Subject: Airframe for a 20 litre crop-spraying drone

Hello,

We fit out spraying drones for farm contractors and want to buy in the airframe: a folding quadcopter crop sprayer for 20 litres of liquid, wired and with its pump, ready for our propulsion units and battery. We expect to take 1,000 a year.

Our propulsion units clamp on the plain end of a 40 mm round tube, about 30 mm in. Each gives up to 285 N of thrust and 12 N m of torque and swings a 36 inch (914 mm) propeller. The 52 V pack (61 V full) weighs 8 kg, draws 110 A hovering and 360 A at peak, and goes in and out from above on side runners. Plan for 50 kg at take-off and for landings at three times that weight. The spray line takes 12 mm hose.

One person must fold it, lock it and lift the tank out in the field, without tools and with gloves on. Folded, and without our units, it has to fit 1,000 by 600 mm of pick-up bed under a cover 820 mm high. Empty, with wiring and pump but without our units and pack, it should weigh no more than 14 kg. We land in stubble, so tank and plumbing must stay at least 120 mm off the ground. No more than 0.2 litre may stay behind in the tank.

It lives outdoors, in sun, dust, fertiliser and pesticide mist, and gets hosed down every evening. The electronics must survive that.

For structure, tank and covers, without bought electronics and pump, we are aiming at 700 euros apiece, tooling included over three years.

Could you send us a proposal?

Regards,
Purchasing, drone fitting shop

---

**What the numbers ask for**

Four rotors at 285 N lift 1,140 N against 490 N of take-off weight, so the structure is sized by full thrust and not by hovering. The hard case for the frame is one diagonal pair at full thrust with the other idle, which twists it. On landing each of four feet takes 50 × 9.81 × 3 / 4, or about 370 N.

The propellers set the span. I use 650 mm tubes, which put neighbouring rotors at least 1,190 mm apart, so 914 mm discs clear each other by about 275 mm. They pass about 160 mm from the nose cover and 195 mm from the tank. Much shorter arms would bring the blades to the nose.

**Getting four long arms beside a short frame**

Spread, the tube tips are 1,920 mm apart on the diagonal. From pivot to tip an arm is 663 mm, but the pivots on one side are only about 445 mm apart lengthwise, so folded arms must pass each other. Side by side, one pair of hinges would stand a band's width, 43 mm, further out on each side, and the folded width would go just over 600 mm. I let them pass above and below instead. The frame's rails rise 13° toward the nose, and the fold axes lean 8° from vertical. The front arms then fold back above the rails and the rear arms fold forward below them, into nylon clips. Folded, it measures about 885 by 530 by 740 mm, with the latch levers left open.

Tank and pack balance each other. The 20 kg of liquid lies about 63 mm behind the rotors' centre (1,260 kg mm) and the 8 kg pack 135 mm ahead of it (1,080 kg mm), with the nose adding to the pack's side. As the tank empties, the balance moves forward and the front rotors carry more than the rear ones. With 30 kg left, the pack alone shifts it 1,080 / 30 = 36 mm, which puts 53% on the front pair, or 78 N on each rotor of its 285 N. The nose's share comes on top and follows from weighing.

**Frame**

A cast or carbon-plate frame would need large tools or much cutting. Two rails and two crossbeams of 2 mm aluminium box section need a saw, a mill and a drill jig, which suits the price. The rails are 30 by 56 mm. One rotor bends a rail's middle with 285 N × 603 mm = 172 N m, about 49 MPa beside the 16 mm hole for the tank's pad. The corners are harder, because the harness must also get through. An extruded block, bonded and bolted into both tubes, joins them and takes the hinge bolts, and 4 mm ledges on it bridge the cable way. I estimate 148 MPa at the rail's window in the diagonal case, against a yield of 275 MPa; that needs a load test.

**Arms and hinges**

At the sleeve's mouth the tube carries 285 N × 541 mm = 154 N m. A 40 × 37 mm section has a modulus of 1,683 mm³, so it sees 92 MPa. Aluminium would carry that too, but weighs 318 g against 183 g in carbon, or 0.54 kg more on four arms. I take roll-wrapped carbon, bonded into a forged sleeve.

At the pivot the moment is 285 N × 633 mm = 180 N m. If the pin alone takes it, each fork plate pushes with 180 / 0.0505 = 3.6 kN, and the pin bends with about 27 N m where its end is tapped: some 580 MPa. That rules out a plain stainless pin and calls for quenched and tempered 42CrMo4, good for about 900 MPa. It runs in PTFE-lined bronze bushes, so nobody has to grease it in the dust.

The fork is symmetrical about its middle plane, so one die casting serves left and right. Front and rear differ, which makes two dies. All four sleeves and all four levers are alike, and 4,000 of each a year carry their forging dies.

**A latch that gloves can work**

A loose locking pin gets lost and leaves play, and a screw takes too long four times over. I use an over-centre lever with a claw link. Because the fold axis leans, part of the thrust turns the arm about it: about 20 N m, plus 12 N m of rotor torque. The link pulls 58 mm from the pivot, so that is 32 / 0.058 = 550 N. Two rubber buffers in the stop pad keep an estimated 500 N on the link at rest, so I expect a peak near 1,050 N. The crank stands 12° past dead centre, and load holds the lever shut. I expect 10 to 15 N at the lever's end. All these latch forces still have to be measured.

**Tank and plumbing**

Blow moulding makes a cheaper tank but needs a far dearer mould. At 1,000 a year I choose rotomoulded HDPE, 3 mm thick, with injection-moulded necks spin-welded in. I estimate 27 litres gross, which leaves air above 20. The sump's floor falls about 15° toward the outlet, and still about 12° with the aircraft standing 3° nose-up. The tank's shoulder rests on four rubber pads, and a ball stud snaps into each. I reckon on 160 N from the four against bouncing, and the tank still lifts straight up once the payload plug is pulled. Pump and flow meter hang on the tank's back and leave with it, so only the hose to the nozzles has to be undone, at a self-closing coupling.

**Landing gear**

Each skid is one 20 × 1.5 mm aluminium tube, bent in one plane on one radius. A foot stands up to 124 mm sideways from its socket's mouth, so 370 N gives 46 N m on 375 mm³, or 122 MPa against 275. Rubber feet take the wear, and each skid pulls out of slit, die-cast sockets for replacement.

**360 amperes and a hose**

Circuit-board foil 0.1 mm thick would have to be 690 mm wide to match one 23 × 3 mm copper bar. So the pack's leads and the motor leads are bolted to two bars, and the boards carry only the pump's and avionics' current. Bars and boards sit in a gasketed case, and a rubber comb grips the leads. The nose cover only sheds spray, so controller, radio and radar are sealed units. Leads run inside beams, rails and arms and cross each hinge in a loop near the pivot. Spare turns in the tube let the motor plug be drawn out.

The cover is ASA, for the sun. Its mould opens forward and up, so the upright dome and antenna caps are moulded separately. Tray, stays and socket bracket are laser-cut and bent, since 1,000 a year won't pay for stamping dies.

**Assembly and service**

Blocks are bonded into the rails, and the beams are added on a jig with draw cords inside. Then come sockets, clips, guides and skids, followed by hinges, arms and latches. The tray, with the case on it, is screwed under the front beam, the finished leads are laid in the comb and bolted from above, and the cover closes the nose. The tank drops in last. An arm comes off with its harness after one pivot screw, the latch, its terminals and its signal plug. The bonded frame corners can't be taken apart.

**Check against the brief**

- 20 litres: met on my volume estimate; to be confirmed by filling.
- Propulsion units: 40 mm tube end and 914 mm propellers, met. Thrust of 285 N: the pin bears it once, at 580 of 900 MPa, but its fatigue life at the tapped end must be worked out, and the tube's 92 MPa set against its maker's bending strength; frame corners, hinge castings and latch to be tested.
- Pack: insertion from above, met in layout. The channels have slots of 26 × 6 mm and stand 248 mm apart; I need your runners' sizes to show that they fit. Voltage, met: a full pack has 61 V, a volt more than a 60 V socket may carry, so the battery socket is rated 80 V. Your pack's plug has to be its mate. The bar's net section at the pack lug is 43 mm², so 360 A is 8.4 A/mm² for short peaks. The leads are loaded harder, with 14.4 A/mm² in the pack's 25 mm² and 17 in the motors' 5.3 mm², and each motor plug then carries 90 A, which is its full rating; a heat run is due and decides whether the leads must be thicker.
- Spray line for 12 mm hose: met.
- Landing at three times the weight: skid 122 MPa on four feet and 244 on two, against 275; a drop test must prove sockets and frame.
- Folded size: met with the levers open, 885 × 530 × 740 mm of 1,000 × 600 × 820. A lever swung shut while its arm is folded sticks out, and both front ones make it about 635 mm wide, which is too much. A catch that holds them open isn't in the model yet.
- Folding and tank removal without tools: met in layout; forces with gloves to be tested.
- Mass: 9.8 kg estimated. Even with 1.3 kg of electronics and pump and 2 kg of harness on top it is 13.1 kg; to be weighed.
- Ground clearance: met, about 150 mm under the hose and 180 mm under the tank, against 120.
- Residue under 0.2 litre: to be tested.
- Hosing down, sun and chemicals: to be tested. The hinges have no seal, and water that enters the rails leaves by two 6 mm holes in the rear beam, which must be kept clear. The 42CrMo4 pivot pins and the bare aluminium liners in the carbon tubes still need a coating against corrosion.
- 700 euros: not costed, so not shown; parts, assembly and tooling spread over 3,000 airframes have to be priced. Box sections, the rotomoulded tank, cut sheet and the shared castings and forgings serve it.

There is no wired stop button. The radio disarms the motors, and lifting out the pack isolates everything. But if the signal fails while the motors run, the pack lies between turning propellers, where nobody may reach. So the flight controller has yet to be set to stop the motors by itself when it loses the signal on the ground, and to land first when it loses it in the air. Before I release the airframe for flight, both must be proven with your propulsion units.

design.py (build123d, millimetres) builds the pieces and their assembly, and ends with product, the parts list, where each made piece names the folder of its shop programs. Its other words: bodies: what moves as one, the first standing still; joins: how the copies of a body hold; joints: a tree, each at 0 in the pose drawn; stops: copies that meet at the end of a range; followers: pushed along until they touch; springs: their two ends; cables: drawn only; order: each copy with the way it comes from, and how far; show: about six seconds of the product at work; bends: pressed aside as the other moves; limbs: a latch, tab or flap that bends as part of its piece; carries: the load of its use; yearly: how many are made in a year; spec: the ratings, loads, sizes and flows of such a product; tools: tool points with their payload; tolerances: datums, sizes and fits that matter, by piece. Part 1 of 4:

FILE: design.py
"""Airframe of a folding four-arm crop sprayer for 20 litres of spray, wired and ready for its propulsion units."""
import functools
from math import acos, asin, atan, atan2, cos, degrees, radians, sin, tan

from build123d import *


# ---- Centre frame (rail frame: x along the rails, z square to them, origin in their middle)
RAIL_L, RAIL_W, RAIL_H, BOX_WALL, BOX_R = 524, 30, 56, 2, 1.5
FRAME_HALF = 168
RAIL_IN = FRAME_HALF - RAIL_W
RAIL_SLOPE, STANCE = 10, 3                     # nose-up: rails to the tank's level, and that to the floor
RAIL_CENTRE = (3, 0, 500.5)                    # in the level frame of tank and hood
RIB_T, FLOOR_T = 2, 3                          # of the ribbed mouldings
BEAM_W = 65
BEAM_X = (RAIL_L - BEAM_W) / 2
BLOCK_X0, BLOCK_L, BLOCK_WALL, BLOCK_WEB, BLOCK_PORT, BLOCK_LEAD = 215, 64, 2.2, 1.8, 11.5, 1
BLOCK_PLAY, BLOCK_STOCK = 0.2, 0.4             # a side: the block is faced to size, and epoxy fills the play that the tubes' scatter needs
NOTCH_X, NOTCH_R = 199, 15                     # window in the rail's inner wall
LEDGE_X, LEDGE_T, LEDGE_SLOT_W, LEDGE_SLOT_END = 200, 4, 10, 213   # the block's ledges bridge the cable way, so the tubes' inner walls can pass on the frame's twist
TIE_BOLTS = [(255, 153), (255, 123), (221, 123)]
DECK_X, DECK_T, DECK_HOLES = (207, 265), 1.5, [(241, 157), (219, 157), (260, 135)]
DECK_WINDOW = (40, 210, 8)
RIVNUT_D, RIVNUT_L = 6, 10
GROMMET_HOLE, GROMMET_Y, GROMMET_Z = 25, (-35, 0, 35), -10
TRAY_BOLT_X, TRAY_BOLT_Y = 248, (-90, -34, 34, 90)
BATTERY_BOLT_Y, PAYLOAD_Y, PAYLOAD_HOLE, PAYLOAD_BOLT = 34, 60, 16.5, 17
WEEP_D, WEEP_X, WEEP_Y = 6, 253, 90            # the rails shed wash water and spray into the rear beam, which drains at its low edge
BRACKET_W, BRACKET_BOLT_Z, BRACKET_KINK, BRACKET_DROP, SHROUD_D, SHROUD_L = 84, 19.5, 9.5, 20, 21, 10   # sets the battery socket square to the guides
HOOK_X, HOOK_Y, HOOK_Z, HOOK_W, HOOK_T, HOOK_NOSE, HOOK_TAB, HOOK_BOLTS = 172, 62, 558, 20, 3, 5, 580, (206, 222)   # battery latch

# ---- Arm hinge (arm frame: x along the arm from the end of the fork, y toward the fold, z along the pivot)
HINGE_X, HINGE_Z, HINGE_TWIST = 218, 9, 21
SPREAD = {1: 55.5, -1: 53.5}                   # front, rear: arm to the rail
REACH = {1: 92, -1: 84}                        # rail face to the end of the fork
FOLD = 124
FORK_H, FORK_GAP, FORK_OPEN, FORK_BACK, STOP_Y, FLANGE_T = 56, 45, 25, -28, -22.5, 6
FORK_R, WAIST, FLANGE_END = 6, (-58, 8), -27    # the rear fork's plates narrow from this x to this y, at the flange
WINDOW_X, WINDOW_END, WINDOW_H = -34, {1: -64, -1: -55}, 36   # through the back wall; the flange keeps its full height for the bolts
FORK_CUTS, FORK_CUT_R = [(-59, STOP_Y), (-72, -3), (-80, 8)], 6.5
HINGE_BOLTS = [(4, -12), (4, 12), (24, -16), (24, 16)]
DOWEL_POSITION = 0.025   # the zone that each dowel seat's axis lies in
CABLE_S, CABLE_HOLE, CABLE_RECESS = -12, 18, (21, 1.5)
DOWEL_D, DOWEL_BORE, DOWEL_IN, DOWEL_FIT, DOWEL_SLIP = 8, 6.4, 3, 7.97, 8.05   # a ring dowel round each flange bolt takes the arm's twist into the corner block
LEAD_IN, FORK_LEAD = 0.5, 1                    # chamfers of bores and of the fork's mouth
STOP_START, STOP_RELIEF = -14, 0.4             # the spread arm bears on a pad at the fork's mouth
PIVOT, PIVOT_D, BOSS_D, BOSS_H, SEAT_D, PIVOT_SEAT = (-50, 13), 8, 19, 4, 14, FORK_H / 2 + 0.5
PIVOT_WASHER = (12, 4.3, 1)                    # ISO 7093 M4
BUSH_D, BUSH_L, BUSH_FLANGE, BUSH_FACE = 10, 9.5, 15, FORK_GAP / 2 - 0.08
ROOT_H, ROOT_END, ROOT_HEEL, ROOT_FACE_END, STOP_END = 44.5, -60, -48, 2.5, 1
GATE_X, GATE_H, GATE_R, WAY_D, WAY_END = -40, 24, 3, 30, -47   # cable way through the root; its window is open at the end, where the harness wraps the pin
SOCKET_D, SOCKET_END, SOCKET_BORE = 47, 42, 40.1
TUBE_D, TUBE_BORE, TUBE_L, TUBE_START = 40, 37, 650, -37        # the free end takes a standard 40 mm motor clamp
BAND_D, BAND_X, BAND_L = 43, 91, 44
LINER_X, LINER_L, LINER_BORE, LOCK_X, LOCK_Y = 30, 24, 28, 37, -23
BUNG_X, BUNG_T, BUNG_D, BUNG_WINDOW = 577, 10, 39, (11, 22)   # squeezed by tube and plug
# Over-centre draw latch: the lever turns in the fork's ears, and a claw link on its crank pin pulls at the keeper pin of the sleeve
LEVER_PIVOT, KEEPER, CRANK, OVER_CENTRE = Vector(-14, -37), Vector(25, -30), 7.5, 12
LEVER_OPEN, LEVER_AJAR, LINK_SWING = 70, 25, 47   # after its swing, the lever picks the link up by the tail and lifts the claw clear
LATCH_PIN_D, LATCH_PIN_FIT, LATCH_PIN_RUN, PIN_LEAD = 5, 4.97, 5.1, 0.3
EAR_PIN_L, CRANK_PIN_L, KEEPER_L = 12, 28, 16
LINK_SPACER = (8, 5.2, 5.8)                    # keeps the link in the lever's middle
EAR_R, EAR_FOOT, EAR_H, EAR_GAP = 7, 12, 44, 30.4
HEEL_ROOM, HEEL_FLOOR = (-44, 8), -25.5        # recess between the ears; the open lever's heel stops on its floor
LUG_R, LUG_H, LUG_GAP = 5.5, 18, 11
LEVER_H, LEVER_BACK, LEVER_WEB, LEVER_STOCK = 30, -10, 2.5, 1   # the lever's sizes count from its pivot
LEVER_STEPS = [(38, LEVER_H), (51, 18), (59, 18), (69, 8)]     # x, and the height there
LEVER_PLAN = [(-18, LEVER_BACK), (38, LEVER_BACK), (51, -5.5), (59, -5.5), (68, -2), (85, -2), (93, 3), (115, -12.5), (133, -12.5), (133, -4), (129, -4), (128.5, -8), (117, -8),
              (101, 17), (93, 17), (88, 15.5), (70, 15.5), (61, 11), (20, 11), (16, 8), (-7, 8), (-13, 1)]
LEVER_POCKETS, POCKET_R = [(39, 22, LEVER_BACK + LEVER_WEB), (49.5, 19, -1.5)], 4.5   # end, height and floor
EYE_AT, EYE_D, EYE_BORE, EYE_L = (78, 7), 10, 7, 14
LINK_W, LINK_BAND, LINK_BOW, LINK_EYE, LINK_LAND, CLAW_TOOTH, TAIL_L, TAIL_R = 10, 5, (29, -7.5), 8.6, 4, 2.2, 5.6, 1.8
SPRING_WIRE, SPRING_R, SPRING_TURNS, SPRING_PITCH, SPRING_LEG, SPRING_HOOK, SPRING_WOUND = 0.8, 3.5, 4, 0.9, 13, 4, 75   # lays the claw on the keeper
# Two 80 Shore A buffers in the stop pad keep 500 N on the link; it stays taut under the rotor's full thrust and torque, and so holds the lever past centre
BUFFER_X, BUFFER_Z, BUFFER_D, BUFFER_T, BUFFER_SEAT = -7.5, 14, 12, 3, (14, 2.4)

# ---- Stowage clips (clip frame: x out from the rail, y up, z through the clip)
CLIP_X, CLIP_T, CLIP_OUT, CLIP_TIP, CLIP_BOLTS, CLIP_SEAT = 78, 16, 56, 70, (-21, 21), 4
CLIP_UP = HINGE_Z + (HINGE_X - CLIP_X) * tan(radians(HINGE_TWIST))
CLIP_TOP, CLIP_WALL, CLIP_WAIST, CLIP_DRAFT, CLIP_ROOT = 98, 2.4, 12, 3, (24, 63)
CLIP_JAW = BAND_D / 2 / cos(radians(HINGE_TWIST))   # the arm lies aslant, and a land on each jaw slants with it
CLIP_BARBS = {-1: (5, 0.6), 1: (9, 2)}         # out from the arm's axis, and height; the outer jaw springs over the band
PAD_X, PAD_L, PAD_W, PAD_H = (-170, 4), 26, 24, 4.8   # the tank's shoulder lies on rubber pads ahead of and behind its load
PAD_HOLE, BALL_NECK, BALL_D, STUD_FLANGE = 16, 8, 10, (18, 2)   # a ball stud under the shoulder snaps into each pad

# ---- Guides (x as in the level frame, y out from the rail's inner face)
GUIDE_T, GUIDE_DRAFT, GUIDE_Z, GUIDE_DROP = 3, 0.6, 543, 52   # the tank guide hangs from its flat roof, whose underside is at this level
GUIDE_ROOF = [(36, -9), (67, -25.7), (75.5, -36.7), (78.5, -34.3), (78.5, 28), (36, 28)]
GUIDE_WALL = [(42, 0), (42, -11.7), (67.3, -25.3), (75.5, -36), (78, -34), (69.5, -22.7), (45.3, -9.7), (45.3, -3.3), (64, -3.3), (64, 0)]
GUIDE_BOLTS, GUIDE_ACCESS = [(54, -17), (54, -43)], 9
CHANNEL_X, CHANNEL_LOW, CHANNEL_L, CHANNEL_W, CHANNEL_DEPTH, CHANNEL_LIP = 132.5, 458, 111, 34, 14, 3.5
CHANNEL_BOLTS = (50, 80)                       # above its foot

# ---- Landing gear (skid plane: x along the rail, y up to the rail's underside)
LEG_X, SPLAY, RAKE, LEG_D, LEG_WALL, BEND_R = 238, 11.5, 25.5, 20, 1.5, 45
KNEE, SKID_DEPTH, SKID_FLAT, HUMP_RUN, HUMP_H, LEG_TOP = {1: 58, -1: 76}, 460, 208, 102, 91, 9
LEG_SOCKET_D, LEG_SOCKET_L, LEG_BORE, LEG_FLANGE, LEG_FLANGE_T = 29, 50, 20.1, (46, 42), 6.5
PINCH_X, PINCH_Z, PINCH_W, PINCH_SEAT, SLIT_W, SLIT_TOP = 17.5, (-30, -43), 14, 5, 1.5, -21
LOBE_R, SIGHT_Z, SIGHT_D = 3.2, -42, 3
LOBE_NOTCHES = [PINCH_Z[0] + (k - 0.5) * (PINCH_Z[1] - PINCH_Z[0]) for k in range(3)]
FOOT_H, FOOT_L, FOOT_D, FOOT_IN, FOOT_TAB, FOOT_BOLT = 14, 38, 27, 128, 8, 17
BAR_DROP, BAR_END, TEE_D, TEE_L, TEE_REACH, TEE_BOLTS, TEE_GAP, TEE_SEAT, TEE_RING = 187, 36, 26, 46, 70, (24, 56), 0.3, 13.5, 11.5
RADAR_W, RADAR_H, RADAR_T, RADAR_LEAN, RADAR_OFF, RADAR_RISE = 94, 66, 7, 11.5, 31, 13
RADAR_BOLTS, RADAR_EARS, RADAR_SLOTS, CHEEK_T, CHEEK_PINCH, CHEEK_R = (28, 21), (35, 38), (40.5, 19), 16, 18, 1.4
RADAR_GRID, RADAR_PIPS = (18, 16), [(24, 26.2), (24, 30.2)]

# ---- Tank (level frame). Each facet is three corners; the other side is its mirror image.
TANK_WALL, TANK_R, TANK_LIFT, PLUG_PULL = 3, 6, 480, 14
TANK_BAR = 0.11                                # its own head of water at 2 g, and the 20 mbar at which the breather lets air out
TANK_FRONT, TANK_HALF, SUMP_Y, PANEL_Y, RIM_Y, RECESS_X = 76, 180, 133, 129, 123, 68
TANK_TOP = [
    [(-125, 0, 647), (-125, 154, 647), (47, 116, 634)],       # front roof
    [(-125, 0, 647), (-125, 154, 647), (-226, 154, 613)],     # rear roof
    [(46, 0, 634), (46, 116, 634), (TANK_FRONT, 120, 597)],   # front bevel
    [(-125, 154, 647), (4, 154, 637), (13, TANK_HALF, 609)],  # side bevels
    [(-125, 154, 647), (-226, 154, 613), (-121, TANK_HALF, 620)],
    [(4, 154, 637), (46, 118, 634), (13, TANK_HALF, 609)],    # corner bevel
    [(13, TANK_HALF, 609), (-207, TANK_HALF, 593), (13, TANK_HALF, 540)],   # side
    [(13, TANK_HALF, 609), (TANK_FRONT, 125, 597), (13, TANK_HALF, 540)],   # front corner
    [(-207, TANK_HALF, 586), (-264, 118, 586), (-207, TANK_HALF, 520)],     # rear corner
    [(-264, 0, 586), (-264, 118, 586), (-264, 118, 520)],     # back
    [(-192, 0, 500), (-192, 170, 500), (-264, 118, 570)],     # undercut at the back
    [(-200, 168, 498), (10, 168, 535), (10, TANK_HALF, 543)],   # bevel under the overhang
    [(-200, 0, 498), (-200, 168, 498), (10, 168, 535)],       # shoulder over the rails
    [(16, 0, 536), (16, 168, 536), (TANK_FRONT, 120, 580)]]   # relief over the guides
TANK_SUMP = [
    [(0, 0, 596), (0, 100, 596), (50, 0, 596)],
    [(85, 0, 560), (85, 80, 560), (85, 80, 305)],             # front, before both bodies are cut flush
    [(TANK_FRONT, 98, 560), (66, 111, 560), (TANK_FRONT, 98, 305)],         # front corner
    [(66, 111, 560), (25, SUMP_Y, 560), (25, SUMP_Y, 290)],
    [(0, SUMP_Y, 560), (-147, SUMP_Y, 560), (0, SUMP_Y, 290)],      # side
    [(-147, SUMP_Y, 560), (-183, 90, 560), (-147, SUMP_Y, 390)],    # rear corner
    [(-183, 0, 560), (-183, 90, 560), (-183, 90, 385)],       # back
    [(78, 0, 305), (78, 97, 305), (15, 60, 196)],             # outlet face
    [(25, SUMP_Y, 294), (-55, SUMP_Y, 309), (-42, 82, 219)],        # side slope
    [(-147, SUMP_Y, 390), (-55, SUMP_Y, 302), (-42, 82, 219)],      # corner slope
    [(-183, 0, 385), (-183, 90, 385), (-64, 60, 196)],        # pump face
    [(19, 0, 203), (19, 82, 203), (-42, 82, 219)]]            # floor, which falls to the outlet
TANK_RECESSES = [                                             # in roof and front: a point inside, the facets, and whether it lies on the middle plane
    ((0, 0, 640), [[(0, 0, 627), (0, 30, 627), (60, 0, 623)], [(-40, 0, 630), (-40, 30, 630), (-51, 0, 642)], [(-40, 36, 630), (57, 36, 623), (47, 49, 634)],
                   [(0, 0, 670), (0, 30, 670), (60, 0, 670)], [(100, 0, 600), (100, 30, 600), (100, 0, 670)]], True),
    ((80, 0, 450), [[(RECESS_X, 0, 500), (RECESS_X, 30, 500), (RECESS_X, 0, 400)], [(TANK_FRONT, 0, 548), (TANK_FRONT, 30, 548), (RECESS_X, 0, 528)],
                    [(TANK_FRONT, 64, 500), (TANK_FRONT, 64, 400), (RECESS_X, 44, 500)], [(80, 0, 270), (80, 30, 270), (RECESS_X, 0, 270)],   # open at its lower end
                    [(86, 0, 500), (86, 30, 500), (86, 0, 400)]], True)]
# The side panel lies sunk behind the front post and under the shoulder band. Its two lower bevels fall on inward to the rim, as a two-part mould takes no undercut
TANK_FLANK = [[(0, RIM_Y, 400), (-50, RIM_Y, 400), (0, RIM_Y, 300)], [(0, 150, 400), (-50, 150, 400), (0, 150, 300)], [(-110, RIM_Y, 447), (0, RIM_Y, 466), (0, SUMP_Y, 484)],
              [(0, 0, 230), (50, 0, 230), (0, 50, 230)], [(-200, 0, 400), (-200, 50, 400), (-200, 0, 300)], [(-4, SUMP_Y, 400), (-4, SUMP_Y, 300), (-17, RIM_Y, 400)]]
TANK_PANEL = [[(0, PANEL_Y, 400), (-50, PANEL_Y, 400), (0, PANEL_Y, 300)], [(-114, RIM_Y, 398), (-77, RIM_Y, 320), (-63, PANEL_Y, 334)], [(-77, RIM_Y, 320), (-12, RIM_Y, 311), (-63, PANEL_Y, 334)],
              [(0, 108, 400), (-50, 108, 400), (0, 108, 300)], [(30, 0, 400), (30, 50, 400), (30, 0, 300)], [(0, 0, 520), (50, 0, 520), (0, 50, 520)]]
SADDLE_X, SADDLE_BASE, SADDLE_TOP, SADDLE_H = (-111, -41), 62, 15, 34   # finger grips in the shoulder, from the rail's top
FILLER_DOWN, FILLER_HOLE, NECK_D, NECK_BORE, NECK_H, NECK_STEP, NECK_PITCH, COLLAR_D = 68, 115, 118, 109, 34, 15, 4, 132
CAP_D, CAP_LOW, CAP_WALL, SEAL_T, SEAL_FITTED, VENT_D, VENT_TOP = 148, 18, 3, 2.5, 1.6, 56, 54
VALVE_HOLE, SWIVEL_D, SWIVEL_LOW, SWIVEL_W, SWIVEL_PLAY = 5, 50.4, 47.7, 3, 0.3   # breather, and the groove that the cover turns in
RELIEF_R, RELIEF_HOLE, UMBRELLA_D = 6, 2, 17
BASKET_SEAT, BASKET_DEPTH, TETHER_R = 28, 60, 80
OUTLET_DOWN, OUTLET_HOLE, OUTLET_D, OUTLET_BORE, OUTLET_H, OUTLET_PITCH = 79, 56, 60, 48, 17, 3
OUTLET_STEP, NUT_LOW, NUT_MOUTH, TEE_FLANGE, STRAINER_RIM, ORING = 2.5, 3.5, 7.2, 3.5, 4, (49, 2)
UNION_D = 56                                   # the funnel's flange passes the ring nut's crests, 56.8 across
NUT_D, TEE_AXIS, PORT_D, PORT_L = 70, 44, 19, 33
PORT_THREAD, PORT_PITCH, PORT_TAPPED = 12, 1.5, 15             # M12 x 1.5 ports
PUMP_DOWN, PUMP_Y, METER_AT, WELD_BOSS = 140, -30, (-72, 30), (16, 8)   # on the pump face
PUMP_BOLTS = [(x, PUMP_Y + y) for x in (-32, 32) for y in (-22, 22)]
METER_BOLTS = [(METER_AT[0] - 19, METER_AT[1] + y) for y in (-14, 14)]

# ---- Hood (level frame)
HOOD_WALL, HOOD_R, HOOD_TOP, HOOD_PULL, HOOD_FIT, HOOD_NOTCH = 2.2, 5, 620, 38.5, 20, 268
HOOD = [
    [(236, 0, HOOD_TOP), (236, 100, HOOD_TOP), (403, 102, HOOD_TOP)],   # top
    [(403, 0, HOOD_TOP), (403, 102, HOOD_TOP), (458, 50, 558)],         # brow
    [(458, 0, 558), (458, 50, 558), (407, 66, 467)],                    # chin
    [(403, 105, HOOD_TOP), (458, 52, 558), (306, 184, 588)],            # cheek
    [(407, 68, 467), (440, 64, 526), (385, 106, 484)],                  # jaw
    [(236, 101, HOOD_TOP), (403, 101, HOOD_TOP), (299, 183, 590)],      # shoulder
    [(299, 182, 588), (205, 184, 588), (299, 183, 510)],                # side
    [(120, 0, HOOD_TOP), (120, 100, HOOD_TOP), (120, 100, 582)],
    [(300, 0, 430), (300, 100, 430), (400, 0, 430)]]
HOOD_RIM = [(100, 588), (HOOD_NOTCH, 588), (HOOD_NOTCH, 512), (302, 508), (322, 502), (343, 484), (366, 489), (390, 484), (407, 467), (520, 467)]
HOOD_LEDGE = [HOOD[0], HOOD[-2], HOOD[-1], [(236, 108, HOOD_TOP), (403, 108, HOOD_TOP), (299, 190, 590)],   # the shoulder's rear corner stands proud
              [(204, 153, 601), (266, 104, 619), (264, 101, 622)], [(300, 0, 500), (300, 100, 500), (300, 0, 600)], [(120, 172, 500), (300, 150, 500), (120, 165, 600)]]
INSET_Y = FRAME_HALF - 0.7
HOOD_EDGE = [(248, 47), (232, 69), (235, 113), (206, 144), (202, 153), (193, 163), (194, FRAME_HALF), (255, FRAME_HALF), (HOOD_NOTCH, 182), (HOOD_NOTCH, 250)]   # the roof's stepped rear edge, from above
INSET_WALL = [(196, 600), (186, 564), (255, 576), (288, 600)]   # over the rail, behind the hinge
HOOD_BACK, HOOD_BACK_LOW, HOOD_RIB, HOOD_DRAFT = 250, 577, 2.6, 0.55   # a rib under the roof closes the back
CAMERA_X, CAMERA_TOP, CAMERA_HALF = 410, 515, 50
CAMERA_HOLES = [(0, 486, 17), (-37, 484, 13), (37, 484, 13), *[(y, 486, 3) for y in (-23, -17, 17, 23)]]
DOME_X, DOME_D, DOME_SEAT, DOME_H, DOME_LUG, DOME_LUGS = 382, 98, 634, 104, 54, (135, 225)
ANTENNA, ANTENNA_D, ANTENNA_H, ANTENNA_HOLE, PLINTH_FOOT = (292, 161), 36, 28, 25, 582
ROOF_SCREW, CHIN_SCREW = (352, 128), (41, 545)
SCANNER_BOLTS, SCANNER_LEAD = [(0, -28), (0, 28)], -15
TRAY_Z, TRAY_T, TRAY_R, TRAY_HALF, TRAY_TAIL, WING_W, WING_LIP, CHIN_HALF, CHIN_LIP = 520, 2, 2, 104, 236, 14, 7, 48, 7
STAY_X, STAY_Y, STAY_W, STAY_END = 354, 94, 14, 8
TRAY_WINDOW = (62, 116, 10)                    # under the case
CONTROLLER_AT, CONTROLLER, RADIO_AT, RADIO, TAPE_T = (400, -8), (46, 68, 18), (390, 50), (30, 36, 12), 2

# ---- Sealed power case (case frame: level axes, origin on the tray)
CASE_X, CASE_ROOM, CASE_HALF, CASE_WALL, CASE_H, CASE_RIM, CASE_DRAFT = 329, (-38.5, 40), 70, 1.8, 28, 4, 0.6
CASE_EARS, STANDOFF_L, LID_H, LID_SEAL, LID_GAP, COMB_T = (28, 78.5), 25, 15, 2, 1.4, 5
BUS_X, BUS_Y, BUS_Z, BUS_T, BUS_SCREWS = (-20, 3), (2, 54), 8, 3, [(-2.5, 17), (-2.5, 46)]   # 69 mm2 of copper a pole
TERMINAL_X, PACK_Y, PACK_TOE, ARM_Y, TAP_AT = -13, 11, 6.5, [21.5 + 9 * k for k in range(4)], (-2.5, 26)
RING_LUGS = {6: (12, 1.5, 11, 24), 4: (8, 1, 6, 17)}   # for each screw: palm, thickness, barrel, reach
SIGNAL_Z, SIGNALS = 22, {"front right": (-41, 3), "rear right": (-35, 3), "battery": (-29, 3), "controller": (-17, 4), "radar": (17, 3), "payload": (29, 4), "rear left": (35, 3), "front left": (41, 3)}   # y and diameter at the comb
BOARD_X, BOARD, BOARD_R, BOARD_T, SPACER_L = 21, (35, 136), 2, 1.6, 15
TAG_W, TAG_STEP, TAG_REACH = 6, 4.2, 11        # solder tag: its tail's width, and from the screw to its crank and to its end
BOARD_HOLES = [(x, side * y) for x, y in ((2, 63), (12, 21)) for side in (-1, 1)]
PLUG_X, PLUG_Z, PEG_BACK, TWIN_PEGS = -7, 3.8, 5.82, {"controller": (-5.35, 5.35), "payload": (-2.35, 2.35)}   # connectors, from each board's middle
HUB_PLUGS = {"front right": -50, "rear right": -40, "battery": -29, "controller": -10, "radar": 8.5, "payload": 23.5, "rear left": 37, "front left": 47, "feed": 59}

CLINCH = {3: (4.2, 6.3, 1.5), 4: (5.4, 7.9, 2), 6: (8.7, 11, 4)}   # self-clinching nuts: hole, body, height
CORNERS = [(1, -1), (1, 1), (-1, -1), (-1, 1)]                 # (front or rear, left or right)
CORNER_NAMES = ["front right", "front left", "rear right", "rear left"]
SIDES = (-1, 1)
LOW = (Align.CENTER, Align.CENTER, Align.MIN)
HIGH = (Align.CENTER, Align.CENTER, Align.MAX)

# ---- Places
PITCH = RAIL_SLOPE + STANCE
RAIL = Pos(0, 0, FOOT_H + (RAIL_H / 2 + SKID_DEPTH * cos(radians(SPLAY))) * cos(radians(PITCH))) * Rot(0, -PITCH, 0)
RAIL_IN_LEVEL = Pos(RAIL_CENTRE) * Rot(0, -RAIL_SLOPE, 0)
LEVEL = RAIL * RAIL_IN_LEVEL.inverse()
FLIP = Rot(180, 0, 0)


def polar(r, angle):
    return Vector(r * cos(radians(angle)), r * sin(radians(angle)))


def heading(vector):
    return degrees(atan2(vector.Y, vector.X))


def spot(place, *point):
    return (place * Pos(*point)).position


def way(place, *direction):
    return spot(place, *direction) - place.position


def facing(point, direction):
    """A place at the point whose z runs along the direction."""
    return Plane(point, z_dir=direction).location


def end_of(end):
    """The rear of the frame is its front turned half round about y."""
    return Rot(0, 0 if end > 0 else 180, 0)


def on_flange(s, w):
    """x and z on the rail of a point of the front hinge flange."""
    p = Vector(HINGE_X, HINGE_Z) + polar(s, -HINGE_TWIST) + polar(w, 90 - HINGE_TWIST)
    return p.X, p.Y


def arm_place(end, side):
    return RAIL * end_of(end) * Pos(HINGE_X, side * FRAME_HALF, HINGE_Z) * Rot(0, HINGE_TWIST, 0) * Rot(90 - 90 * side, 0, 0) * Rot(0, 0, SPREAD[end]) * Pos(REACH[end], 0, 0)


def flange_plane(end):
    """The hinge base's face on the rail, in the arm frame; z points outboard."""
    return Plane((-REACH[end], 0, 0), x_dir=polar(1, -SPREAD[end]), z_dir=polar(1, 90 - SPREAD[end]))


def facet(corners, inside):
    """The plane through three corners, looking away from a point inside."""
    a, b, c = map(Vector, corners)
    normal = (b - a).cross(c - a).normalized()
    return Plane(a, z_dir=normal if normal.dot(a - Vector(inside)) > 0 else -normal)


def on_facet(corners, down):
    """A place on the middle line of one of the tank's cross facets, so far below its upper edge; x runs downhill."""
    plane = facet(corners, (-50, 0, 450))
    fall = (Vector(0, 0, -1) + plane.z_dir * plane.z_dir.Z).normalized()
    return Plane(plane.origin + fall * down, x_dir=fall, z_dir=plane.z_dir).location


FILLER, OUTLET, PUMP = on_facet(TANK_TOP[1], FILLER_DOWN), on_facet(TANK_SUMP[7], OUTLET_DOWN), on_facet(TANK_SUMP[10], PUMP_DOWN)
IN_HOOD = (330, 0, 560)
BROW, CHIN, SHOULDER = (facet(HOOD[k], IN_HOOD) for k in (1, 2, 5))
HOOD_VENT = BROW.intersect(Axis((416, 0, 0), (0, 0, 1)))       # under the plinth


def hood_screws():
    """Places of the hood's four screws on its skin, z outward."""
    roof, chin = SHOULDER.intersect(Axis((*ROOF_SCREW, 0), (0, 0, 1))), CHIN.intersect(Axis((0, *CHIN_SCREW), (1, 0, 0)))
    return [facing((p.X, side * p.Y, p.Z), (n.X, side * n.Y, n.Z)) for p, n in ((roof, SHOULDER.z_dir), (chin, CHIN.z_dir)) for side in SIDES]


GUIDES = {side: Pos(0, side * RAIL_IN, GUIDE_Z) * Rot(side * GUIDE_DRAFT, 0, 0) for side in SIDES}   # turned by its draft, so that it lies flat on the rail
GUIDE_SCREWS = [(x, GUIDE_Z + z, 2 * z * tan(radians(GUIDE_DRAFT)) - GUIDE_WALL[-2][1] + 0.05) for x, z in GUIDE_BOLTS]   # level x and z, and the wall there
GUIDE_SCREWS += [(CHANNEL_X, CHANNEL_LOW + z, GUIDE_T + 1.05 - z / CHANNEL_L) for z in CHANNEL_BOLTS]
FLOOR_SLOPE = degrees(atan(tan(radians(PITCH)) / cos(radians(SPLAY))))   # the floor in the skid's plane
TEE_LEAN = degrees(asin(cos(radians(RAKE - FLOOR_SLOPE)) * sin(radians(SPLAY))))


def skid_place(side):
    return RAIL * Pos(0, side * RAIL_IN, -RAIL_H / 2) * Rot(90 + side * SPLAY, 0, 0)


def skid_half(end):
    """Corners of the skid's centre line from a socket to the raised middle."""
    along, up = polar(1, -FLOOR_SLOPE), polar(1, 90 - FLOOR_SLOPE)
    knee = Vector(end * LEG_X, -KNEE[end])
    height = (knee - Vector(0, -SKID_DEPTH)).dot(up)
    toe = knee - up * height + along * (end * height * tan(radians(RAKE)))
    heel = toe - along * (end * SKID_FLAT)
    return [Vector(end * LEG_X, -LEG_TOP), knee, toe, heel, heel - along * (end * HUMP_RUN) + up * HUMP_H]


SKID_LINE = skid_half(1) + skid_half(-1)[::-1]
BAR_AT = spot(skid_place(1), SKID_LINE[1] + (SKID_LINE[2] - SKID_LINE[1]).normalized() * BAR_DROP)
BAR_L = round(2 * (BAR_AT.Y - BAR_END)) - 1
BAR_BOLT = BAR_AT.Y - TEE_BOLTS[1]


# ---- Shared features
def outline(points, radius=0, plane=Plane.XY):
    """A polygon with rounded corners."""
    with BuildSketch(plane) as sketch:
        with BuildLine():
            Polyline(*[tuple(p)[:2] for p in points], close=True)
        make_face()
        if radius:
            fillet(sketch.vertices(), radius)
    face = sketch.sketch.face()
    return face if face.normal_at().dot(plane.z_dir) > 0 else -face


def patch(x0, x1, y0, y1, radius=0, plane=Plane.XY):
    return outline([(x0, y0), (x1, y0), (x1, y1), (x0, y1)], radius, plane)


def half_section(points):
    """(radius, z) corners of a round piece."""
    return outline(points, plane=Plane.XZ)


def ring(outer, bore, z0, z1):
    with BuildPart() as part:
        revolve(half_section([(bore / 2, z0), (outer / 2, z0), (outer / 2, z1), (bore / 2, z1)]), Axis.Z)
    return part.part


def cone(d, z0, z1, draft):
    """A drafted round boss or core pin: d across at z0, narrowing toward z1."""
    with BuildPart() as part:
        revolve(half_section([(0, z0), (d / 2, z0), (d / 2 - abs(z1 - z0) * tan(radians(draft)), z1), (0, z1)]), Axis.Z)
    return part.part


def lead_in(d, size=LEAD_IN):
    """The chamfer at the mouth of a bore that runs toward -z."""
    with BuildPart() as part:
        Cone(d / 2, d / 2 + size, size, align=HIGH)
    return part.part


def cell(points, rib, radius, plane=Plane.XY):
    """The pocket between ribs whose centre lines run through the points."""
    with BuildSketch(plane) as sketch:
        add(outline(points))
        offset(amount=-rib / 2, kind=Kind.INTERSECTION)
        fillet(sketch.vertices(), radius)
    return sketch.sketch.face()


def pocket_of(face, depth, taper, radius):
    """A drafted pocket along the face's normal, rounded at its floor."""
    with BuildPart() as part:
        extrude(face, depth, taper=taper)
        fillet(part.faces().sort_by(Axis((0, 0, 0), face.normal_at()))[-1].edges(), radius)
    return part.part


def cored(face, wall, ribs, *solid):
    """The pockets that leave a wall round the face, ribs between pairs of points, and the solid shapes."""
    with BuildSketch() as sketch:
        add(face)
        offset(amount=-wall)
        for a, b in ribs:
            SlotCenterPoint((Vector(a) + Vector(b)) / 2, a, RIB_T, mode=Mode.SUBTRACT)
        add(solid, mode=Mode.SUBTRACT)
    return sketch.faces()


def faceted(facets, inside, radius, inset=0, both_sides=True):
    """The convex body within the facets, moved in by inset, with every edge rounded."""
    planes = [facet(corners, inside) for corners in facets]
    if both_sides:
        planes += [facet([(x, -y, z) for x, y, z in corners], inside) for corners, p in zip(facets, planes) if abs(p.z_dir.Y) > 1e-6]
    with BuildPart() as part:
        with Locations(inside):
            Box(1000, 1000, 1000)
        for plane in planes:
            split(bisect_by=plane.offset(-radius), keep=Keep.BOTTOM)
        offset(amount=radius - inset, kind=Kind.ARC)
    return part.part


def mirrored(piece, plane=Plane.XZ):
    with BuildPart() as part:
        add(piece)
        mirror(about=plane, mode=Mode.REPLACE)
    return part.part


# ---- Centre frame
def box_section(width, plane):
    with BuildSketch(plane) as sketch:
        RectangleRounded(width, RAIL_H, BOX_R)
        Rectangle(width - 2 * BOX_WALL, RAIL_H - 2 * BOX_WALL, mode=Mode.SUBTRACT)
    return sketch.sketch


def rail_holes(side):
    """(point on the skin, inward direction, diameter) of each hole through one wall of a rail."""
    out, inner, middle = side * FRAME_HALF, side * RAIL_IN, side * (FRAME_HALF - RAIL_W / 2)
    flange = [(*on_flange(*p), DOWEL_D + 0.2) for p in HINGE_BOLTS] + [(*on_flange(CABLE_S, 0), CABLE_HOLE)]
    holes = [((e * x, out, e * z), (0, -side, 0), d) for e in SIDES for x, z, d in flange + [(CLIP_X, z, RIVNUT_D) for z in CLIP_BOLTS]]
    holes += [((e * TIE_BOLTS[0][0], middle, up * RAIL_H / 2), (0, 0, -up), 5.5) for e in SIDES for up in SIDES]
    holes += [((x, middle, RAIL_H / 2), (0, 0, -1), PAD_HOLE) for x in PAD_X]
    return holes + [(tuple(spot(RAIL_IN_LEVEL.inverse(), x, inner, z)), (0, side, 0), RIVNUT_D) for x, z, _ in GUIDE_SCREWS]


@functools.cache
def make_rail_left():
    with BuildPart() as part:
        extrude(box_section(RAIL_W, Plane.YZ.shift_origin((0, FRAME_HALF - RAIL_W / 2, 0))), RAIL_L / 2, both=True)
        half = RAIL_H / 2 - BOX_WALL
        for end in SIDES:
            extrude(patch(end * NOTCH_X, end * RAIL_L, -half, half, NOTCH_R, Plane.XZ.offset(-RAIL_IN)), 2 * BOX_WALL, both=True, mode=Mode.SUBTRACT)
        for point, inward, d in rail_holes(1):
            with Locations(facing(point, inward)):
                Cylinder(d / 2, 2 * BOX_WALL, mode=Mode.SUBTRACT)
    return part.part


def make_rail_right():
    return mirrored(make_rail_left())


def beam_holes(end):
    """As rail_holes, about the beam's middle; x points away from the tank."""
    holes = [((x - BEAM_X, side * y, up * RAIL_H / 2), (0, 0, -up), 5.5) for x, y in TIE_BOLTS[1:] for side in SIDES for up in SIDES]
    if end < 0:
        holes += [((WEEP_X - BEAM_X, side * WEEP_Y, RAIL_H / 2), (0, 0, -1), WEEP_D) for side in SIDES]
        return holes + [((0, PAYLOAD_Y, RAIL_H / 2), (0, 0, -1), PAYLOAD_HOLE)] + [((0, PAYLOAD_Y + side * PAYLOAD_BOLT, RAIL_H / 2), (0, 0, -1), RIVNUT_D) for side in SIDES]
    holes += [((BEAM_W / 2, y, GROMMET_Z), (-1, 0, 0), GROMMET_HOLE) for y in GROMMET_Y] + [((-BEAM_W / 2, 0, BRACKET_KINK - BRACKET_DROP - 1), (1, 0, 0), GROMMET_HOLE)]
    holes += [((-BEAM_W / 2, side * BATTERY_BOLT_Y, BRACKET_BOLT_Z), (1, 0, 0), RIVNUT_D) for side in SIDES] + [((x - BEAM_X, HOOK_Y, -RAIL_H / 2), (0, 0, 1), RIVNUT_D) for x in HOOK_BOLTS]
    holes += [((TRAY_BOLT_X - BEAM_X, side * STAY_Y, RAIL_H / 2), (0, 0, -1), RIVNUT_D) for side in SIDES]
    return holes + [((TRAY_BOLT_X - BEAM_X, y, -RAIL_H / 2), (0, 0, 1), RIVNUT_D) for y in TRAY_BOLT_Y]


def beam(end):
    with BuildPart() as part:
        extrude(box_section(BEAM_W, Plane.XZ), RAIL_IN, both=True)
        for point, inward, d in beam_holes(end):
            with Locations(facing(point, inward)):
                Cylinder(d / 2, 2 * BOX_WALL, mode=Mode.SUBTRACT)
    return part.part


def make_front_beam():
    return beam(1)


def make_rear_beam():
    return beam(-1)


BLOCK_X1, BLOCK_HALF = RAIL_L / 2 - BOX_WALL, RAIL_H / 2 - BOX_WALL - BLOCK_PLAY   # the beam's outer wall locates on the block
BLOCK_Y, LEDGE_SLOT_Y, PORT_DEPTH = FRAME_HALF - BOX_WALL, RAIL_IN + BOX_WALL / 2, 19


def block_section():
    """Extrusion that fills the corner: a closed box that is bonded into rail and beam and clamped by the tie bolts, with four screw ports on webs"""
    low_in, _, low_out, high_out = ports = [on_flange(*p) for p in HINGE_BOLTS]
    z = BLOCK_HALF - BLOCK_WALL / 2
    with BuildSketch() as sketch:
        add(patch(LEDGE_X, BLOCK_X1, -BLOCK_HALF - BLOCK_STOCK, BLOCK_HALF + BLOCK_STOCK, BOX_R))
        add(patch(0, BLOCK_X0, LEDGE_T - BLOCK_HALF, BLOCK_HALF - LEDGE_T, BOX_R), mode=Mode.SUBTRACT)
        add(patch(BLOCK_X0 + BLOCK_WALL, BLOCK_X1 - BLOCK_WALL, BLOCK_WALL - BLOCK_HALF, BLOCK_HALF - BLOCK_WALL, 0.5), mode=Mode.SUBTRACT)
        for a, b in [(low_out, (low_out[0], -z)), (high_out, (high_out[0], z)), (low_out, high_out), (low_in, low_out)]:
            SlotCenterPoint((Vector(a) + Vector(b)) / 2, a, BLOCK_WEB)
        with Locations(*ports):
            Circle(BLOCK_PORT / 2)
            Circle(2.5, mode=Mode.SUBTRACT)
    return sketch.sketch


@functools.cache
def make_corner_block_left():
    with BuildPart() as part:
        extrude(Plane.XZ.offset(-BLOCK_Y) * block_section(), BLOCK_L, dir=(0, -1, 0))
        with BuildSketch(Plane.YZ) as side:
            add(patch(BLOCK_Y - BLOCK_L, BLOCK_Y, -BLOCK_HALF, BLOCK_HALF))
            chamfer(side.vertices(), BLOCK_LEAD)
        extrude(amount=RAIL_L, mode=Mode.INTERSECT)
        with BuildSketch(*[Plane.XY.offset(up * BLOCK_HALF) for up in SIDES]):   # the ledges straddle the rail's inner wall
            SlotCenterPoint((LEDGE_X, LEDGE_SLOT_Y), (LEDGE_SLOT_END - LEDGE_SLOT_W / 2, LEDGE_SLOT_Y), LEDGE_SLOT_W)
        extrude(amount=2 * LEDGE_T, both=True, mode=Mode.SUBTRACT)
        with Locations(*[facing((x, BLOCK_Y, z), (0, 1, 0)) for x, z in (on_flange(*p) for p in HINGE_BOLTS)]):
            Cylinder(3, PORT_DEPTH, align=HIGH, mode=Mode.SUBTRACT)
            Cylinder(DOWEL_FIT / 2, DOWEL_IN, align=HIGH, mode=Mode.SUBTRACT)
            add(lead_in(DOWEL_FIT, 0.3), mode=Mode.SUBTRACT)
        with Locations(*TIE_BOLTS):
            Hole(2.75)
    return part.part


def make_corner_block_right():
    return mirrored(make_corner_block_left())


def make_rear_deck():
    with BuildPart() as part:
        extrude(patch(-DECK_X[1], -DECK_X[0], -FRAME_HALF + 1, FRAME_HALF - 1, 3), DECK_T)
        for points, d in ((TIE_BOLTS, 5.5), (DECK_HOLES, 3.4)):
            with Locations(*[(-x, side * y) for x, y in points for side in SIDES]):
                Hole(d / 2)
        with BuildSketch():
            with Locations((-sum(DECK_X) / 2, 0)):
                RectangleRounded(*DECK_WINDOW)
        extrude(amount=DECK_T, mode=Mode.SUBTRACT)
    return part.part


CABLE_BUSH = [(7.5, 6), (8.5, 6), (8.9, 5.6), (8.9, 1.4), (10.3, 1.4), (10.3, 0), (8.9, 0), (8.9, -1.8), (7.5, -1.8)]


def make_cable_bush():
    """Lines the harness hole; its collar is shut in between rail and hinge base"""
    with BuildPart() as part:
        revolve(half_section(CABLE_BUSH), Axis.Z)
    return part.part


def clip_bay(z, grow=0):
    """The room between the jaws at a depth z; it widens both ways from the waist."""
    slope, half = tan(radians(HINGE_TWIST)), CLIP_JAW + grow + abs(z - CLIP_WAIST) * tan(radians(CLIP_DRAFT))
    jaws = []
    for side, (x, barb) in CLIP_BARBS.items():
        y = CLIP_UP + side * (half + max(side * (CLIP_T / 2 - at) * slope for at in (z, CLIP_WAIST)))
        jaws.append([(CLIP_OUT, y), (CLIP_OUT + x - 2 * barb, y), (CLIP_OUT + x, y - side * barb), (CLIP_OUT + x + 1, y - side * barb), (CLIP_TIP + 1, y + side * 0.3)])
    low, high = jaws
    with BuildSketch(Plane.XY.offset(z)) as sketch:
        with BuildLine():
            ThreePointArc(high[0], (CLIP_OUT - half, (low[0][1] + high[0][1]) / 2), low[0])
            Polyline(*low, *high[::-1])
        make_face()
    return sketch.sketch.face()


def clip_core(face, grow=0):
    """The bay from its waist to the closed face (0) or to the ribbed one."""
    with BuildPart() as part:
        loft([clip_bay(z, grow) for z in (CLIP_WAIST, face)], ruled=True)
    return part.part


@functools.cache
def clip_moulding():
    body = outline([(0, -30), (14, -30), (14, 13), (CLIP_TIP, 13), (CLIP_TIP, CLIP_TOP), (26, CLIP_TOP), (5, 31), (0, 29)], 3)
    with BuildSketch() as web:
        add(body)
        add(Pos(0, 0, -CLIP_T) * clip_bay(CLIP_T, -0.6), mode=Mode.SUBTRACT)
    ribs = [((0, y), (14, y)) for y in (-14, 0, 14.3)] + [((0, 27.5), (CLIP_TIP, 27.5)), ((20, 28), (41, 48)), ((10, 60), (37, 60)), ((26, CLIP_TOP - 4), (45, 77)), ((58, CLIP_TOP), (58, 83))]
    with BuildPart() as part:
        extrude(body, CLIP_T, taper=0.6)
        add([clip_core(face) for face in (0, CLIP_T)], mode=Mode.SUBTRACT)
        with BuildPart(mode=Mode.SUBTRACT):
            for pocket in cored(web.face(), CLIP_WALL, ribs, patch(0, CLIP_SEAT - 0.1, -30, 28)):
                extrude(Pos(0, 0, CLIP_T) * -pocket, CLIP_T - FLOOR_T, taper=0.6)
            add(clip_core(0, CLIP_WALL), mode=Mode.SUBTRACT)
    return part.part


def make_clip_left():
    with BuildPart() as part:
        add(clip_moulding())
        with Locations(*[facing((CLIP_TIP, y, CLIP_T / 2), (1, 0, 0)) for y in CLIP_BOLTS]):
            CounterBoreHole(2.25, 4, CLIP_TIP - CLIP_SEAT)
    return part.part


def make_clip_right():
    return mirrored(make_clip_left(), Plane.XY)


@functools.cache
def guide_moulding():
    """Steers the tank's front corner into the frame."""
    with BuildPart() as part:
        extrude(outline(GUIDE_ROOF, 1), GUIDE_T, taper=1)
        extrude(-outline(GUIDE_WALL, 1.2), GUIDE_DROP, taper=GUIDE_DRAFT)
        with BuildPart():                      # cove between wall and roof
            with BuildSketch():
                offset(outline(GUIDE_WALL, 1.2), 1)
            extrude(amount=-1.2, taper=45)
            extrude(-outline(GUIDE_ROOF, 1), 2, taper=5, mode=Mode.INTERSECT)
    return part.part


def make_guide_left():
    with BuildPart() as part:
        add(guide_moulding())
        with Locations(*[facing((x, 0, z), (0, -1, 0)) for x, z in GUIDE_BOLTS]):
            Cylinder(2.25, 10, mode=Mode.SUBTRACT)
            add(ring(GUIDE_ACCESS, 0, 5, 30), mode=Mode.SUBTRACT)
    return part.part


def make_guide_right():
    return mirrored(make_guide_left())


def channel_slot(rise=0):
    """The room for the battery's runner; it widens upward."""
    w, mouth, back, lip = CHANNEL_W / 2 - GUIDE_T - 1, CHANNEL_W / 2 - GUIDE_T - 1 - CHANNEL_LIP, -GUIDE_T - 1, GUIDE_T + 1 - CHANNEL_DEPTH
    half = [(w, back), (w, lip), (mouth, lip), (mouth, -2 * CHANNEL_DEPTH)]
    with BuildPart() as part:
        floor = Plane.XY.offset(GUIDE_T + 1)
        extrude(outline(half + [(-x, y) for x, y in half[::-1]], 1.5, floor), CHANNEL_L + rise)
        draft(part.faces().filter_by(Plane.XY, reverse=True), floor, -0.52)
    return part.part


@functools.cache
def channel_moulding():
    """Takes the battery's runner, and on its floor the battery's weight."""
    with BuildPart() as part:
        extrude(patch(-CHANNEL_W / 2, CHANNEL_W / 2, 0, CHANNEL_L, 1, Plane.XZ), CHANNEL_DEPTH, taper=1)
        add(channel_slot(), mode=Mode.SUBTRACT)
    return part.part


def make_battery_channel():
    with BuildPart() as part:
        add(channel_moulding())
        with Locations(*[facing((0, 0, z), (0, 1, 0)) for z in CHANNEL_BOLTS]):
            Cylinder(2.25, 10, mode=Mode.SUBTRACT)
    return part.part


@functools.cache
def battery_latch_moulding():
    """In level x and z: a braced foot under the front beam, and a leaf whose hook snaps over the seated pack's lug; a thumb on its tab frees the pack."""
    def at(x, z):
        p = spot(RAIL_IN_LEVEL, x, 0, z)
        return p.X, p.Z
    face, low, tail, back = BEAM_X - BEAM_W / 2, -RAIL_H / 2, HOOK_BOLTS[1] + 6, HOOK_X + HOOK_T
    heel = Plane(RAIL_IN_LEVEL * Pos(0, 0, low - HOOK_T)).intersect(Axis((HOOK_X, 0, 0), (0, 0, 1))).Z
    brace = [(HOOK_X, heel), at(face, low - HOOK_T), at(face, -6), (back, heel + 4)]
    with BuildPart() as part:
        with BuildSketch():
            add(outline([brace[0], at(tail, low - HOOK_T), at(tail, low), at(face, low), *brace[2:], (back, HOOK_TAB), (HOOK_X, HOOK_TAB), (HOOK_X, HOOK_Z + 11),
                         (HOOK_X - HOOK_NOSE, HOOK_Z + 1), (HOOK_X - HOOK_NOSE, HOOK_Z - 0.8), (HOOK_X, HOOK_Z)], 0.6))
            add(cell(brace[:3], 2 * HOOK_T, 0.8), mode=Mode.SUBTRACT)
            with Locations((HOOK_X - 0.9, HOOK_Z + 2.8)):
                Circle(1.2, mode=Mode.SUBTRACT)
        extrude(amount=HOOK_W / 2, taper=0.6)
        mirror(about=Plane.XY)
    return part.part


LATCH_FOOT = Pos(0, HOOK_Y) * Rot(90, 0, 0)
HOOK_HOLES = [LATCH_FOOT.inverse() * RAIL_IN_LEVEL * Pos(x, HOOK_Y, -RAIL_H / 2) for x in HOOK_BOLTS]


def make_battery_latch():
    """Holds the pack down on the channels' floors"""
    with BuildPart() as part:
        add(battery_latch_moulding())
        with Locations(*HOOK_HOLES):
            Cylinder(2.25, 4 * HOOK_T, mode=Mode.SUBTRACT)
    return part.part


def seat_pad_socket():
    """The room for the tank's stud; its neck holds the ball with about 40 N."""
    neck, flange, ledge = BALL_NECK / 2, STUD_FLANGE[0] / 2 + 0.3, PAD_H - STUD_FLANGE[1]
    return turned([(0, PAD_H), (flange + 0.2, PAD_H), (flange, ledge), (PAD_HOLE / 2 - 0.5, ledge), (neck + 2, 0.5 - BOX_WALL), (neck, -BOX_WALL - 1.4), (neck, -BOX_WALL - 2), (0, -BOX_WALL - 2)])

def make_seat_pad():
    """A flat pad whose barbed collar buttons into the rail"""
    r = PAD_HOLE / 2
    with BuildPart() as part:
        with BuildSketch():
            RectangleRounded(PAD_L, PAD_W, 4)
        extrude(amount=PAD_H, taper=3)
        revolve(half_section([(0, 0), (r, 0), (r, -BOX_WALL), (r + 0.7, -BOX_WALL - 0.2), (r - 0.3, -BOX_WALL - 2), (0, -BOX_WALL - 2)]), Axis.Z)
        add(seat_pad_socket(), mode=Mode.SUBTRACT)
    return part.part


# ---- Arm hinge
def fork_core():
    """The room between the fork's plates as cast."""
    low, half, long = STOP_Y + 0.5, FORK_GAP / 2 - 1.4, 120
    with BuildPart() as part:
        extrude(outline([(low, -half), (low + long, -half - long * tan(radians(1.2))), (low + long, half + long * tan(radians(1.2))), (low, half)], 1, Plane.YZ), 170, both=True)
    return part.part


def ear_core(end):
    """The room for the lever between the ears, as cast, and the window in the back wall."""
    half = EAR_GAP / 2 - 1.7
    with BuildPart() as part:
        extrude(patch(*HEEL_ROOM, -half, half, FORK_CUT_R, Plane.XZ.offset(1 - HEEL_FLOOR)), 60, taper=-2)
        extrude(patch(WINDOW_END[end], WINDOW_X, -WINDOW_H / 2, WINDOW_H / 2, 2.5, Plane.XZ.offset(-STOP_Y - 0.5)), 65, taper=-2)
    return part.part


def fork_room(end):
    with BuildPart() as part:
        add(fork_core())
        split(bisect_by=flange_plane(end).offset(FLANGE_T), keep=Keep.TOP)
    return part.part


@functools.cache
def hinge_base_casting(end):
    flange = flange_plane(end).offset(-1)
    lip = flange.offset(FLANGE_T + 3)
    open_root, back_root, waist = (plane.intersect(Axis((0, y, 0), (1, 0, 0))) for plane, y in ((flange, FORK_OPEN), (flange, FORK_BACK), (lip, WAIST[1])))
    open_side = [open_root] if end > 0 else [(WAIST[0], FORK_OPEN), waist, *[plane.from_local_coords((FLANGE_END, 0, 0)) for plane in (lip, flange)]]
    x, y = LEVER_PIVOT.X, LEVER_PIVOT.Y
    with BuildPart() as part:
        with BuildSketch() as plan:
            add(outline([(0, FORK_BACK), (0, FORK_OPEN), *open_side, back_root]))
            mouth, *corners = plan.vertices().sort_by_distance((0, FORK_OPEN))
            fillet(corners, 3)
            fillet(plan.vertices().sort_by_distance(mouth)[0], FORK_R)
        extrude(amount=FORK_H / 2, taper=1)
        extrude(outline([(x - EAR_FOOT - 1, FORK_BACK + 5), (x - EAR_R + 2, y - EAR_R - 0.5), (x + EAR_R - 2, y - EAR_R - 0.5), (x + EAR_FOOT + 1, FORK_BACK + 5)], 4.5), EAR_H / 2, taper=1.5)
        # Crossed ribs and the pivot boss
        top = Plane.XY.offset(FORK_H / 2)
        panel, middle = [(-60, -22), (-5, -22), (-5, 21), (-60, 21)], (-32, 0)
        for a, b in zip(panel, panel[1:] + panel[:1]):
            extrude(-cell([a, b, middle], 4, 1.5, top), 1.2, taper=10, mode=Mode.SUBTRACT)
        with Locations(PIVOT):
            add(cone(BOSS_D + 0.6, FORK_H / 2 - 2, FORK_H / 2 + BOSS_H, 5))
            add(cone(SEAT_D - 1, FORK_H / 2 + BOSS_H, PIVOT_SEAT + 0.4, 8), mode=Mode.SUBTRACT)
        mirror(about=Plane.XY)
        add(fork_room(end), mode=Mode.SUBTRACT)
        add(ear_core(end), mode=Mode.SUBTRACT)
    return part.part


def hinge_base(end):
    flange = flange_plane(end)
    with BuildPart() as part:
        add(hinge_base_casting(end))
        split(bisect_by=flange, keep=Keep.TOP)
        for x, y in FORK_CUTS:
            extrude(patch(x, 20, -FORK_GAP / 2, FORK_GAP / 2, FORK_CUT_R, Plane.XZ.offset(-y)), -60, mode=Mode.SUBTRACT)
        mouth = [(-FORK_LEAD, FORK_GAP / 2), (1, FORK_GAP / 2 + FORK_LEAD + 1)]
        extrude(outline(mouth + [(x, -z) for x, z in mouth[::-1]], plane=Plane.XZ.offset(-STOP_Y)), -60, mode=Mode.SUBTRACT)
        with Locations(flange):
            with Locations(*HINGE_BOLTS):
                Cylinder(3.3, 2 * FLANGE_T + 1, mode=Mode.SUBTRACT)
                Cylinder(DOWEL_SLIP / 2, 2 * DOWEL_IN + 0.4, mode=Mode.SUBTRACT)
                add(lead_in(DOWEL_SLIP, 0.3), rotation=(180, 0, 0), mode=Mode.SUBTRACT)
            with Locations((CABLE_S, 0)):
                Cylinder(CABLE_HOLE / 2, 2 * FLANGE_T + 1, mode=Mode.SUBTRACT)
                Cylinder(CABLE_RECESS[0] / 2, 2 * CABLE_RECESS[1], mode=Mode.SUBTRACT)
        with Locations(PIVOT):
            Hole(PIVOT_D / 2)
            with Locations(*[facing((0, 0, up * PIVOT_SEAT), (0, 0, up)) for up in SIDES]):
                Cylinder(SEAT_D / 2, 10, align=LOW, mode=Mode.SUBTRACT)
                add(lead_in(PIVOT_D), mode=Mode.SUBTRACT)
        extrude(patch(*HEEL_ROOM, -EAR_GAP / 2, EAR_GAP / 2, FORK_CUT_R, Plane.XZ.offset(-HEEL_FLOOR)), 30, mode=Mode.SUBTRACT)
        with Locations(LEVER_PIVOT):
            Hole(LATCH_PIN_FIT / 2)
            with Locations(*[facing((0, 0, up * EAR_H / 2), (0, 0, up)) for up in SIDES]):
                add(lead_in(LATCH_PIN_FIT, PIN_LEAD), mode=Mode.SUBTRACT)
    return part.part


def make_front_hinge_base():
    return hinge_base(1)


def make_rear_hinge_base():
    return hinge_base(-1)


@functools.cache
def sleeve_forging():
    half = ROOT_H / 2 + 2.2
    with BuildPart() as part:
        extrude(-patch(ROOT_END, 2, -half, half, 3, Plane.XZ), FORK_OPEN, taper=3)
        extrude(patch(ROOT_HEEL, 2, -half, half, 3, Plane.XZ), 1 - STOP_Y, taper=3)
        with BuildPart():                      # lug for the keeper pin
            flank = [KEEPER + polar(LUG_R, angle) for angle in (-175, -5)]
            with BuildSketch():
                with BuildLine():
                    ThreePointArc(flank[0], KEEPER + polar(LUG_R, -90), flank[1])
                    Polyline(flank[0], flank[0] + polar(10, 95), flank[1] + polar(10, 85), flank[1])
                make_face()
            extrude(amount=LUG_H, both=True)
            for up in SIDES:
                split(bisect_by=Plane((0, LOCK_Y, up * LUG_H / 2), z_dir=(0, -tan(radians(3)), up)), keep=Keep.BOTTOM)
        with BuildPart():
            with Locations(facing((0, 0, 0), (1, 0, 0))):
                Cylinder(SOCKET_D / 2, SOCKET_END + 3, align=LOW)
            for side in SIDES:
                split(bisect_by=Plane((SOCKET_END + 2.2, 0, 0), z_dir=polar(1, 3 * side)), keep=Keep.BOTTOM)
        # Star of eight pockets
        wall = Plane((-20, FORK_OPEN, 0), x_dir=(1, 0, 0), z_dir=(0, -1, 0))
        star = [(18, 0), (18, 20), (0, 20), (-18, 20), (-18, 0), (-18, -20), (0, -20), (18, -20)]
        for a, b in zip(star, star[1:] + star[:1]):
            extrude(cell([a, b, (0, 0)], 3, 1.5, wall), 3, taper=7, mode=Mode.SUBTRACT)
    return part.part


BUFFER_SEATS = [facing((BUFFER_X, STOP_Y + BUFFER_SEAT[1], up * BUFFER_Z), (0, -1, 0)) for up in SIDES]


def make_stop_buffer():
    with BuildPart() as part:
        Cylinder(BUFFER_D / 2, BUFFER_T, align=LOW)
    return part.part


def make_arm_sleeve():
    with BuildPart() as part:
        add(sleeve_forging())
        split(bisect_by=Plane.YZ.offset(SOCKET_END), keep=Keep.BOTTOM)
        for up in SIDES:
            extrude(patch(ROOT_END - 5, ROOT_FACE_END, -30, 30, plane=Plane.XY.offset(up * ROOT_H / 2)), up * 5, mode=Mode.SUBTRACT)
            with Locations(facing((*PIVOT, up * (BUSH_FACE - 1)), (0, 0, up))):
                Cylinder(BUSH_FLANGE / 2 + 0.5, 2, align=LOW, mode=Mode.SUBTRACT)
                add(lead_in(BUSH_D), mode=Mode.SUBTRACT)
        for end, relief in ((STOP_END, 0), (STOP_START, STOP_RELIEF)):
            extrude(patch(ROOT_END, end, -30, 30, plane=Plane.XZ.offset(-STOP_Y - relief)), 30, mode=Mode.SUBTRACT)
        with Locations(PIVOT):
            Hole(BUSH_D / 2)
        # Tube seat and cable way
        r = SOCKET_BORE / 2
        revolve(outline([(WAY_END, 0), (WAY_END, WAY_D / 2), (TUBE_START, WAY_D / 2), (TUBE_START, r), (SOCKET_END - 0.6, r), (SOCKET_END, r + 0.6), (SOCKET_END, 0)]), Axis.X, mode=Mode.SUBTRACT)
        extrude(patch(ROOT_END - 20, GATE_X, -GATE_H / 2, GATE_H / 2, GATE_R, Plane.XZ), 30, both=True, mode=Mode.SUBTRACT)
        # Slot for the claw, whose floor runs on as the lock screw's seat; keeper pin and buffers
        extrude(patch(STOP_START, SOCKET_END + LUG_GAP, -LUG_GAP / 2, LUG_GAP / 2, 5, Plane.XZ.offset(-LOCK_Y)), 20, mode=Mode.SUBTRACT)
        with Locations(KEEPER):
            Hole(LATCH_PIN_FIT / 2)
        with Locations(*BUFFER_SEATS):
            Cylinder(BUFFER_SEAT[0] / 2, 5, align=LOW, mode=Mode.SUBTRACT)
        with Locations(facing((LOCK_X, LOCK_Y, 0), (0, -1, 0))):
            Cylinder(2.25, 10, mode=Mode.SUBTRACT)
    return part.part


CRANK_AT = polar(CRANK, heading(LEVER_PIVOT - KEEPER) + OVER_CENTRE)
HEEL = Plane(polar(HEEL_FLOOR - LEVER_PIVOT.Y, 90 + LEVER_OPEN), z_dir=polar(1, 90 + LEVER_OPEN))
LATCH_PLAY = (LATCH_PIN_RUN - LATCH_PIN_D) / 2   # the pull takes it up at the ear pins, the crank pin and the keeper pin


def lever_place(opened):
    return Pos(LEVER_PIVOT) * Pos(LATCH_PLAY, 0) * Rot(0, 0, -opened)


def link_place(opened):
    """On the crank pin, x toward the keeper pin."""
    crank = spot(lever_place(opened), CRANK_AT)
    return Pos(crank) * Rot(0, 0, heading(KEEPER - crank)) * Pos(LATCH_PLAY, 0)


def link_angle(opened):
    """From the lever to the link."""
    return heading(way(link_place(opened), 1, 0, 0)) + opened


@functools.cache
def lever_forging():
    (x0, h0), (x1, h1) = LEVER_STEPS[:2]
    steps = [(2 * x0 - x1, h0 - h1 / 2), *[(x, h / 2) for x, h in LEVER_STEPS[1:]], (150, LEVER_STEPS[-1][1] / 2), (150, LEVER_H)]
    with BuildPart() as part:
        extrude(outline(LEVER_PLAN, 1.8), LEVER_H / 2 + LEVER_STOCK)
        draft(part.faces().filter_by(Plane.XY, reverse=True), Plane.XY, 3)
        extrude(outline(steps, 2, Plane.XZ), 30, both=True, mode=Mode.SUBTRACT)
        mirror(about=Plane.XY)
    return part.part
